Small kitchens need somewhere to stand a couple of plates or pot lids on edge, to drain after wiping and to stay within reach. We want a small, open wooden plate rack for a worktop, shelf or deep drawer. It holds two items at once, side by side. A user lowers an item in with one hand and lifts it straight out, with nothing to open or release.

The items range from side plates to large dinner plates, and include lids with knobs. A plate may be put in carelessly and lean as far as the rack allows. It must not topple out or take the rack over with it. Rims must stay off the table so that they can drip and dry.

The rack lives among damp crockery. It is wiped dry, never soaked or put in a dishwasher. People will pick it up by whatever sticks out, and sooner or later it will be knocked off a worktop.

| Need | Target or limit |
| --- | --- |
| Yearly volume | 20,000 |
| Items held | 2, each 150 to 300 mm across |
| Depth of each item, over its knob | up to 55 mm |
| Weight of each item | up to 15 N |
| Rim above the table | at least 5 mm |
| Worst lean of a 300 mm plate | neither plate nor rack topples |
| Overall size, empty | at most 270 × 185 × 125 mm high |
| Mass, empty | at most 350 g |
| Sideways push at the top of any upright part | 50 N, any direction |
| Upward pull on any upright part | 100 N |
| Fall onto a hard floor | 900 mm, still usable |

# The design

**What the plates and hands ask for**

Two items of 15 N put 30 N on the rack, which is little for wood. Three other cases set the sizes:

- a 300 mm plate leaning as far as it can, with its centre well above the rack
- a 150 mm plate, which sinks deepest towards the table
- a hand pushing 50 N at the top of an upright

**Carrying a round rim without a floor**

1. **Two parallel rails, open between them.** The rim dips into the gap and rests on both inner edges, which keep it from rolling by itself. A solid board would need a hollow for each rim and would hold water. At 240 × 164 mm and only 20 mm thick, it would also weigh about 390 g in pine, over the limit before anything stands on it.

2. **Rails at 130 mm centres.** Each rail is 34 mm wide and 30 mm high, so the gap is 96 mm. The upper long edges have a 5 mm radius, which gives the rim a smooth seat. A 150 mm plate hangs 25 + √(80² − 53²) − 75 ≈ 10 mm above the table. At 150 mm centres the rack would still fit the depth limit, but that plate would touch the table.

**Keeping a large plate from toppling**

3. **Three upright pegs in each rail, facing each other in pairs.** They make two slots and leave the plate open to the air. Solid dividers would add mass and shade the wet faces.

4. **Pegs at 73 mm pitch.** With 9.9 mm pegs, each slot is 63 mm clear, so a 55 mm deep lid fits between two pairs.

5. **Pegs 81 mm above the rail.** At worst, a thin plate's foot slides against one pair of pegs and its back lies on the tips of the next pair, at about 40°.
   - The plate's centre is 137 mm from its foot, and the tips touch it about 102 mm from the foot. The tips therefore lift 137/102 × sin² 40° ≈ 0.55 of its weight, and the foot stays pressed down.
   - With 50 mm pegs the lean grows to about 53° and that share to about 1.1, so the plate would flip over the tips.
   - Pegs reaching the plate's centre would make the rack about 170 mm high, well over the limit.

6. **Rails 240 mm long.** In that worst lean the plate's weight falls about 5 + 137 × sin 40° ≈ 93 mm from the rack's middle. The rail ends at 120 mm, so the rack stays down whatever the plate weighs. Rails ending at 95 mm would leave only 2 mm, and too little wood round the cross dowels.

**A hand on a peg**

7. **Beech pegs from 10 mm rod, sanded to 9.9 mm.** A 50 N push bends the peg by 50 × 81.5 ≈ 4,080 N·mm at the socket mouth. Over a section modulus of 95 mm³ that is 43 MPa, against roughly 100 MPa for beech. An 8 mm rod, sanded to 7.9 mm, would reach 84 MPa, too close for a natural material that also has to survive a fall.

8. **Peg sockets 25 mm deep.** The rod enters 24 mm and bears over about 23 mm. The peak pressure on the pine is (6 × 50 × 93/23² + 50/23)/9.9 ≈ 5.5 MPa. A socket of two diameters, 20 mm, would give about 8.7 MPa. Pine starts to dent across its grain at around 5 MPa, so the extra depth matters, but isn't enough yet. It leaves 5 mm of wood under the socket. Pegs from 12 mm rod, sanded to 11.9 mm, in sockets 27 mm deep would bring the pressure to about 4.0 MPa. The pegs and rails must change to this, or to something as good, before release.

9. **Pine rails.** They come to about 223 g for the pair at 0.5 g/cm³. Beech rails would bring the rack to about 400 g.

**Tying the rails outside the slots**

10. **Two round cross dowels, outside the outer pegs.** They sit 198 mm apart at half the rail's height, and their tops are 23 mm above the table. A small plate dips to 10 mm, so a dowel under a slot would foul it. Flat slats under the rails would clear the rims, but they would need wide cross-grain joints that strain as the wood swells.

11. **Maple dowels from 16 mm rod, sanded to 15.8 mm.** If the far rail is held, a 50 N push at a peg tip acts 96 mm above the dowels. The nearer dowel takes nearly all of it: 4,800 N·mm over 387 mm³, or 12 MPa. A 100 N upward pull with the far rail held is worse: 100 × 0.87 × 113.5 ≈ 9,900 N·mm, or 26 MPa. It also presses the pine in the far rail to about (6 × 87 × 129.8/32.5² + 87/32.5)/15.8 ≈ 4.2 MPa, below the 5 MPa or so at which it dents. A 12 mm rod in blind sockets 24 mm deep would press it to about 12 MPa, enough to bruise it. Before release, a pull test must show that the rails neither bruise nor split. The wedging of two 150 mm plates adds only about 13 N of pull between the rails.

12. **Cross holes right through the rails.** Blind sockets 24 mm deep would keep the outer faces whole, but even with 16 mm rod the pull would press the pine to about 8.7 MPa. Each dowel ends 0.5 mm inside the outer face, so that it does not stand proud when the rail shrinks. A hole leaves 7 mm of pine above and below it, and 13 mm on either side, towards the nearest peg socket and the rail's end. With the dowels 176 mm apart, only 2 mm would stand beside the peg socket.

**Joints that live with damp**

13. **Water-resistant PVAc glue, class D3, on bare wood.** No screws are needed. A 100 N pull on a peg spreads over π × 9.9 × 23 ≈ 715 mm², or 0.14 MPa, which is small for this glue.
    - The pegs have 0.1 mm of play in their sockets. The cross dowels have 0.2 mm, because two must enter a rail at once.
    - Each peg stops 1 mm short of the socket floor, which leaves room for surplus glue. In the cross holes, the surplus comes out at the ends and is wiped off.
    - A 0.5 mm chamfer at each socket mouth leads the rod in.

**Making 20,000 a year from strip and rod**

Stock sections and standard drills suit this volume, and no piece needs a mould.

- **Rail, 40,000:** planed strip is sawn to length. A router rounds the upper edges, bores three sockets from above and two holes right through from the inner face, against a backing strip that keeps the outer face from splintering. Tumbling breaks the other edges by 0.5 mm. A laser is then to burn a warning about rolling plates into the outer face, once the model has it. The hole pattern is symmetric about the middle, so one rail serves front and rear.
- **Peg, 120,000:** sanded rod is fed through a collet. One blade shapes the tip and parts the peg off close to the collet, where the rod is stiff. The tip tapers at 25° to the axis over 3 mm and has a 1.5 mm round, to guide a rim into the slot. Tumbling breaks the edges.
- **Cross dowel, 40,000:** sanded rod is sawn to 163 mm against a stop and tumbled. Both ends are alike.
- **Bought in:** pine strip, beech and maple rod, and glue.

**Assembly in a flat jig**

1. Lay the first rail in the jig, glue its cross holes and push in both cross dowels, up to stops 0.5 mm inside its outer face.
2. Glue the second rail's cross holes and push it onto both dowels, up to the jig's width stop.
3. Glue the top sockets and press in the six pegs. The jig holds them upright and at one height.
4. Wipe off the squeeze-out, let the glue cure, and check on a flat plate that the rack does not rock.

**Check against the brief**

| Target | Verdict |
| --- | --- |
| 20,000 a year | The chosen processes suit it; cycle times and cost still to be worked out |
| Two items, 150 to 300 mm | Met: two slots, and even a 150 mm rim spans the 96 mm gap |
| 55 mm deep | Met between the pegs: 63 mm clear; two large lids must lean the same way |
| 15 N each | Met: at the worst lean of a 300 mm plate, about 6.5 N on each of two pegs |
| Rim 5 mm above table | Met: 10 mm at the smallest plate, the worst case |
| Worst lean | Met by calculation for a thin, flat plate; dished plates and lids to be tested. Rolling out over a rail is still open |
| 270 × 185 × 125 mm | Met: 240 × 164 × 111 mm |
| 350 g | Met: about 300 g |
| 50 N push | Rods met by calculation: 43 MPa against roughly 100 MPa. Sockets missed: 5.5 MPa on pine that dents at around 5 MPa, so they and the pegs must grow; splitting to be tested |
| 100 N pull | Met by calculation with the peg's own rail held: 0.14 MPa in the glue. With only the far rail held, 4.2 MPa on the pine, too little to bruise it; splitting to be tested |
| 900 mm fall | To be tested |

**Weak spots and open points**

- The 7 mm of pine above and below each cross hole, and the 13 mm between it and the rail's end, are the likeliest places for a split. The push test must include the outer pegs, pushed along the rail.
- By calculation, the 50 N push bruises the pine at a peg's socket mouth. This stays open until the pegs and sockets are enlarged.
- A 150 mm plate can lean to about 50° if its foot slides right across the slot. It stays in, but looks untidy, and beside an outer pair of pegs its rim may touch a cross dowel.
- A 300 mm plate rolls out over a rail if pushed at its centre, along its own plane, with about 53/146 ≈ 0.36 of its weight. A falling plate can hurt someone, so each rail needs a raised outer lip or another stop, whose hold must be worked out before release. Each outer face is also to say, in burnt letters 4 mm high: "Plates can roll out over this side. Stand the rack well back, with its rail ends towards the worktop's edge." A plate then rolls along the worktop, not off it. The letters, a mark without depth, aren't in the model yet. They will face the user just when the rack stands the wrong way round.
- The empty rack is light. About 2.9 × 82/111 ≈ 2 N across the rails at a peg tip is enough to tip it, if it does not slide first.
- Bare wood and D3 glue stand damp and wiping, but not soaking.

design.py (build123d, millimetres) builds the pieces and their assembly, and ends with product, the parts list, where each made piece names the folder of its shop programs. Its other words: bodies: what moves as one, the first standing still; joins: how the copies of a body hold; order: each copy with the way it comes from, and how far; carries: the load of its use; yearly: how many are made in a year; spec: the ratings, loads, sizes and flows of such a product; tolerances: datums, sizes and fits that matter, by piece.

FILE: design.py
from math import radians, tan

from build123d import *


EDGE_BREAK = 0.5  # left by tumbling

# Rails, long and heavy enough to stay down under a leaning dinner plate
RAIL_LENGTH = 240
RAIL_WIDTH = 34
RAIL_HEIGHT = 30
RAIL_ROUND = 5
RAIL_CENTRES = 130
RAIL_YS = [-RAIL_CENTRES / 2, RAIL_CENTRES / 2]

# Glued sockets
PEG_PLAY = 0.1  # the rod is sanded this much under its socket
DOWEL_PLAY = 0.2  # more, because two dowels enter a rail at once
GLUE_ROOM = 1  # between a peg's end and its socket's floor
MOUTH_CHAMFER = 0.5  # leads the rod in, and stays as a fine ring round it
MOUTH_ANGLE = 90

# Peg tips
TIP_LENGTH = 3
TIP_ANGLE = 25  # from the peg's axis
TIP_ROUND = 1.5
TIP_INSET = TIP_LENGTH * tan(radians(TIP_ANGLE))

PEG_COUNT = 3  # in each rail
PEG_PITCH = 73
PEG_HEIGHT = 81  # above the rail
PEG_SOCKET_D = 10  # for dowel rod of nominal 10 mm
PEG_SOCKET_DEPTH = 25  # spreads a push at the tip over enough pine
PEG_D = PEG_SOCKET_D - PEG_PLAY
PEG_SEAT = PEG_SOCKET_DEPTH - GLUE_ROOM
PEG_LENGTH = PEG_HEIGHT + PEG_SEAT
PEG_XS = [(i - (PEG_COUNT - 1) / 2) * PEG_PITCH for i in range(PEG_COUNT)]

# Cross dowels
DOWEL_PITCH = 198  # midway between the outer peg sockets and the rail ends
DOWEL_Z = RAIL_HEIGHT / 2
DOWEL_SOCKET_D = 16  # right through the rail, for dowel rod of nominal 16 mm
DOWEL_RECESS = 0.5  # keeps the ends inside the rails' outer faces
DOWEL_D = DOWEL_SOCKET_D - DOWEL_PLAY
DOWEL_SEAT = RAIL_WIDTH - DOWEL_RECESS
DOWEL_LENGTH = RAIL_CENTRES - RAIL_WIDTH + 2 * DOWEL_SEAT
DOWEL_XS = [-DOWEL_PITCH / 2, DOWEL_PITCH / 2]

RACK_DEPTH = RAIL_CENTRES + RAIL_WIDTH
RACK_HEIGHT = RAIL_HEIGHT + PEG_HEIGHT


def make_rail():
    """Stands on z = 0 with its inner face toward +y; it serves for front and rear."""
    with BuildPart() as rail:
        with BuildSketch():
            Rectangle(RAIL_LENGTH, RAIL_WIDTH)
        extrude(amount=RAIL_HEIGHT)

        # Upper long edges, on which the plates rest
        fillet(rail.edges().filter_by(Axis.X).group_by(Axis.Z)[-1], RAIL_ROUND)

        # Lower long edges and sawn ends, tumbled free of splinters
        ends = rail.faces().filter_by(Axis.X)
        fillet(rail.edges().filter_by(Axis.X).group_by(Axis.Z)[0] + ends.edges(), EDGE_BREAK)

        # Blind sockets for the pegs
        with Locations([(x, 0, RAIL_HEIGHT) for x in PEG_XS]):
            CounterSinkHole(PEG_SOCKET_D / 2, PEG_SOCKET_D / 2 + MOUTH_CHAMFER, PEG_SOCKET_DEPTH, MOUTH_ANGLE)

        # Through holes for the cross dowels, bored from the inner face and out at the other
        with Locations([Location((x, RAIL_WIDTH / 2, DOWEL_Z), (-90, 0, 0)) for x in DOWEL_XS]):
            CounterSinkHole(DOWEL_SOCKET_D / 2, DOWEL_SOCKET_D / 2 + MOUTH_CHAMFER, 2 * RAIL_WIDTH, MOUTH_ANGLE)

        # Their outer mouths, tumbled free of splinters
        outer_face = rail.faces().sort_by(Axis.Y)[0]
        fillet(outer_face.edges().filter_by(GeomType.CIRCLE), EDGE_BREAK)
    return rail.part


def make_peg():
    """Stands on its foot at z = 0."""
    with BuildPart() as peg:
        with BuildSketch():
            Circle(PEG_D / 2)
        extrude(amount=PEG_LENGTH)

        # The tip guides a plate's rim into the slot
        skin = peg.faces().filter_by(GeomType.CYLINDER)[0]
        chamfer(skin.edges().sort_by(Axis.Z)[-1], TIP_LENGTH, TIP_INSET, reference=skin)
        fillet(peg.faces().sort_by(Axis.Z)[-1].edges(), TIP_ROUND)

        # The foot keeps its full diameter, to bear deep in the socket
        fillet(peg.faces().sort_by(Axis.Z)[0].edges(), EDGE_BREAK)
    return peg.part


def make_cross_dowel():
    """Stands on z = 0; both ends are alike, so it goes in either way round."""
    with BuildPart() as dowel:
        with BuildSketch():
            Circle(DOWEL_D / 2)
        extrude(amount=DOWEL_LENGTH)

        # Sawn and tumbled ends
        fillet(dowel.edges().filter_by(GeomType.CIRCLE), EDGE_BREAK)
    return dowel.part


if __name__ == "__main__":
    rail, peg, cross_dowel = make_rail(), make_peg(), make_cross_dowel()
    assembly = Compound(children=[
        Location((0, RAIL_YS[0], 0)) * rail,  # Rail-1
        Location((0, RAIL_YS[1], 0), (0, 0, 180)) * rail,  # Rail-2
        *[Location((x, DOWEL_LENGTH / 2, DOWEL_Z), (90, 0, 0)) * cross_dowel for x in DOWEL_XS],  # Cross dowel
        *[Location((x, y, RAIL_HEIGHT - PEG_SEAT)) * peg for y in RAIL_YS for x in PEG_XS],  # Peg
    ])

RAILS = ["Rail-1", "Rail-2"]
DOWELS = ["Cross dowel-1", "Cross dowel-2"]
PEGS = [f"Peg-{i + 1}" for i in range(len(RAILS) * PEG_COUNT)]
PEG_SKIN = [PEG_D / 2, 0, PEG_SEAT / 2]
DOWEL_SKIN = [DOWEL_D / 2, 0, DOWEL_SEAT / 2]

product = {
    "name": "Wooden plate rack",
    "yearly": 20000,
    "pieces": {
        "Rail": {"folder": "rail", "material": "pine", "finish": "pine"},
        "Peg": {"folder": "peg", "material": "beech", "finish": "beech"},
        "Cross dowel": {"folder": "cross_dowel", "material": "maple", "finish": "maple"},
    },
    "bodies": {"rack": RAILS + DOWELS + PEGS},
    "joins": [  # water-resistant PVAc (D3) on bare wood
        *[[dowel, name, "glue"] for dowel in DOWELS for name in RAILS],
        *[[name, RAILS[i // PEG_COUNT], "glue"] for i, name in enumerate(PEGS)],
    ],
    "order": [  # in a flat jig, whose stops set the rails' distance and hold the pegs upright at one height
        {"put": ["Rail-1"]},
        {"put": DOWELS, "from": [0, 1, 0], "travel": RAIL_WIDTH},
        {"put": ["Rail-2"], "from": [0, 1, 0], "travel": RAIL_WIDTH},
        {"put": PEGS, "from": [0, 0, 1], "travel": PEG_SOCKET_DEPTH},
    ],
    "tolerances": {
        "Rail": {
            "general": "ISO 2768-mK",
            # Underside, inner face, and the end that lies against the stop
            "datums": [[PEG_PITCH / 2, 0, 0], [0, RAIL_WIDTH / 2, DOWEL_Z], [-RAIL_LENGTH / 2, 0, DOWEL_Z]],
            "features": [
                *[{"at": [x + DOWEL_SOCKET_D / 2, 0, DOWEL_Z], "size": "H12", "position": 0.1} for x in DOWEL_XS],
                *[{"at": [x, PEG_SOCKET_D / 2, DOWEL_Z], "size": "H12", "position": 0.4} for x in PEG_XS],
            ],
        },
        # The rods keep their sanded stock skin
        "Peg": {"general": "ISO 2768-mK", "datums": [PEG_SKIN],
                "features": [{"at": PEG_SKIN, "size": "js12", "ra": 6.3}]},
        "Cross dowel": {"general": "ISO 2768-mK", "datums": [DOWEL_SKIN],
                        "features": [{"at": DOWEL_SKIN, "size": "js12", "ra": 6.3}]},
    },
    "carries": [{"on": RAILS, "newtons": 30}],  # plates or lids in both slots
    "spec": {
        "size": [RAIL_LENGTH, RACK_DEPTH, RACK_HEIGHT],
        "grams": 300,
        "drop_mm": 900,  # off a kitchen worktop
        "loads": [  # a leaning plate, a pull along a peg, and a hand's push at a tip across the rail's grain
            {"on": "Peg-1", "newtons": 10, "way": [-1, 0, 0], "at": [PEG_XS[0], RAIL_YS[0], RACK_HEIGHT]},
            {"on": "Peg-2", "newtons": 100, "way": [0, 0, 1], "at": [PEG_XS[1], RAIL_YS[0], RACK_HEIGHT]},
            {"on": "Peg-3", "newtons": 50, "way": [0, -1, 0], "at": [PEG_XS[2], RAIL_YS[0], RACK_HEIGHT]},
        ],
    },
}
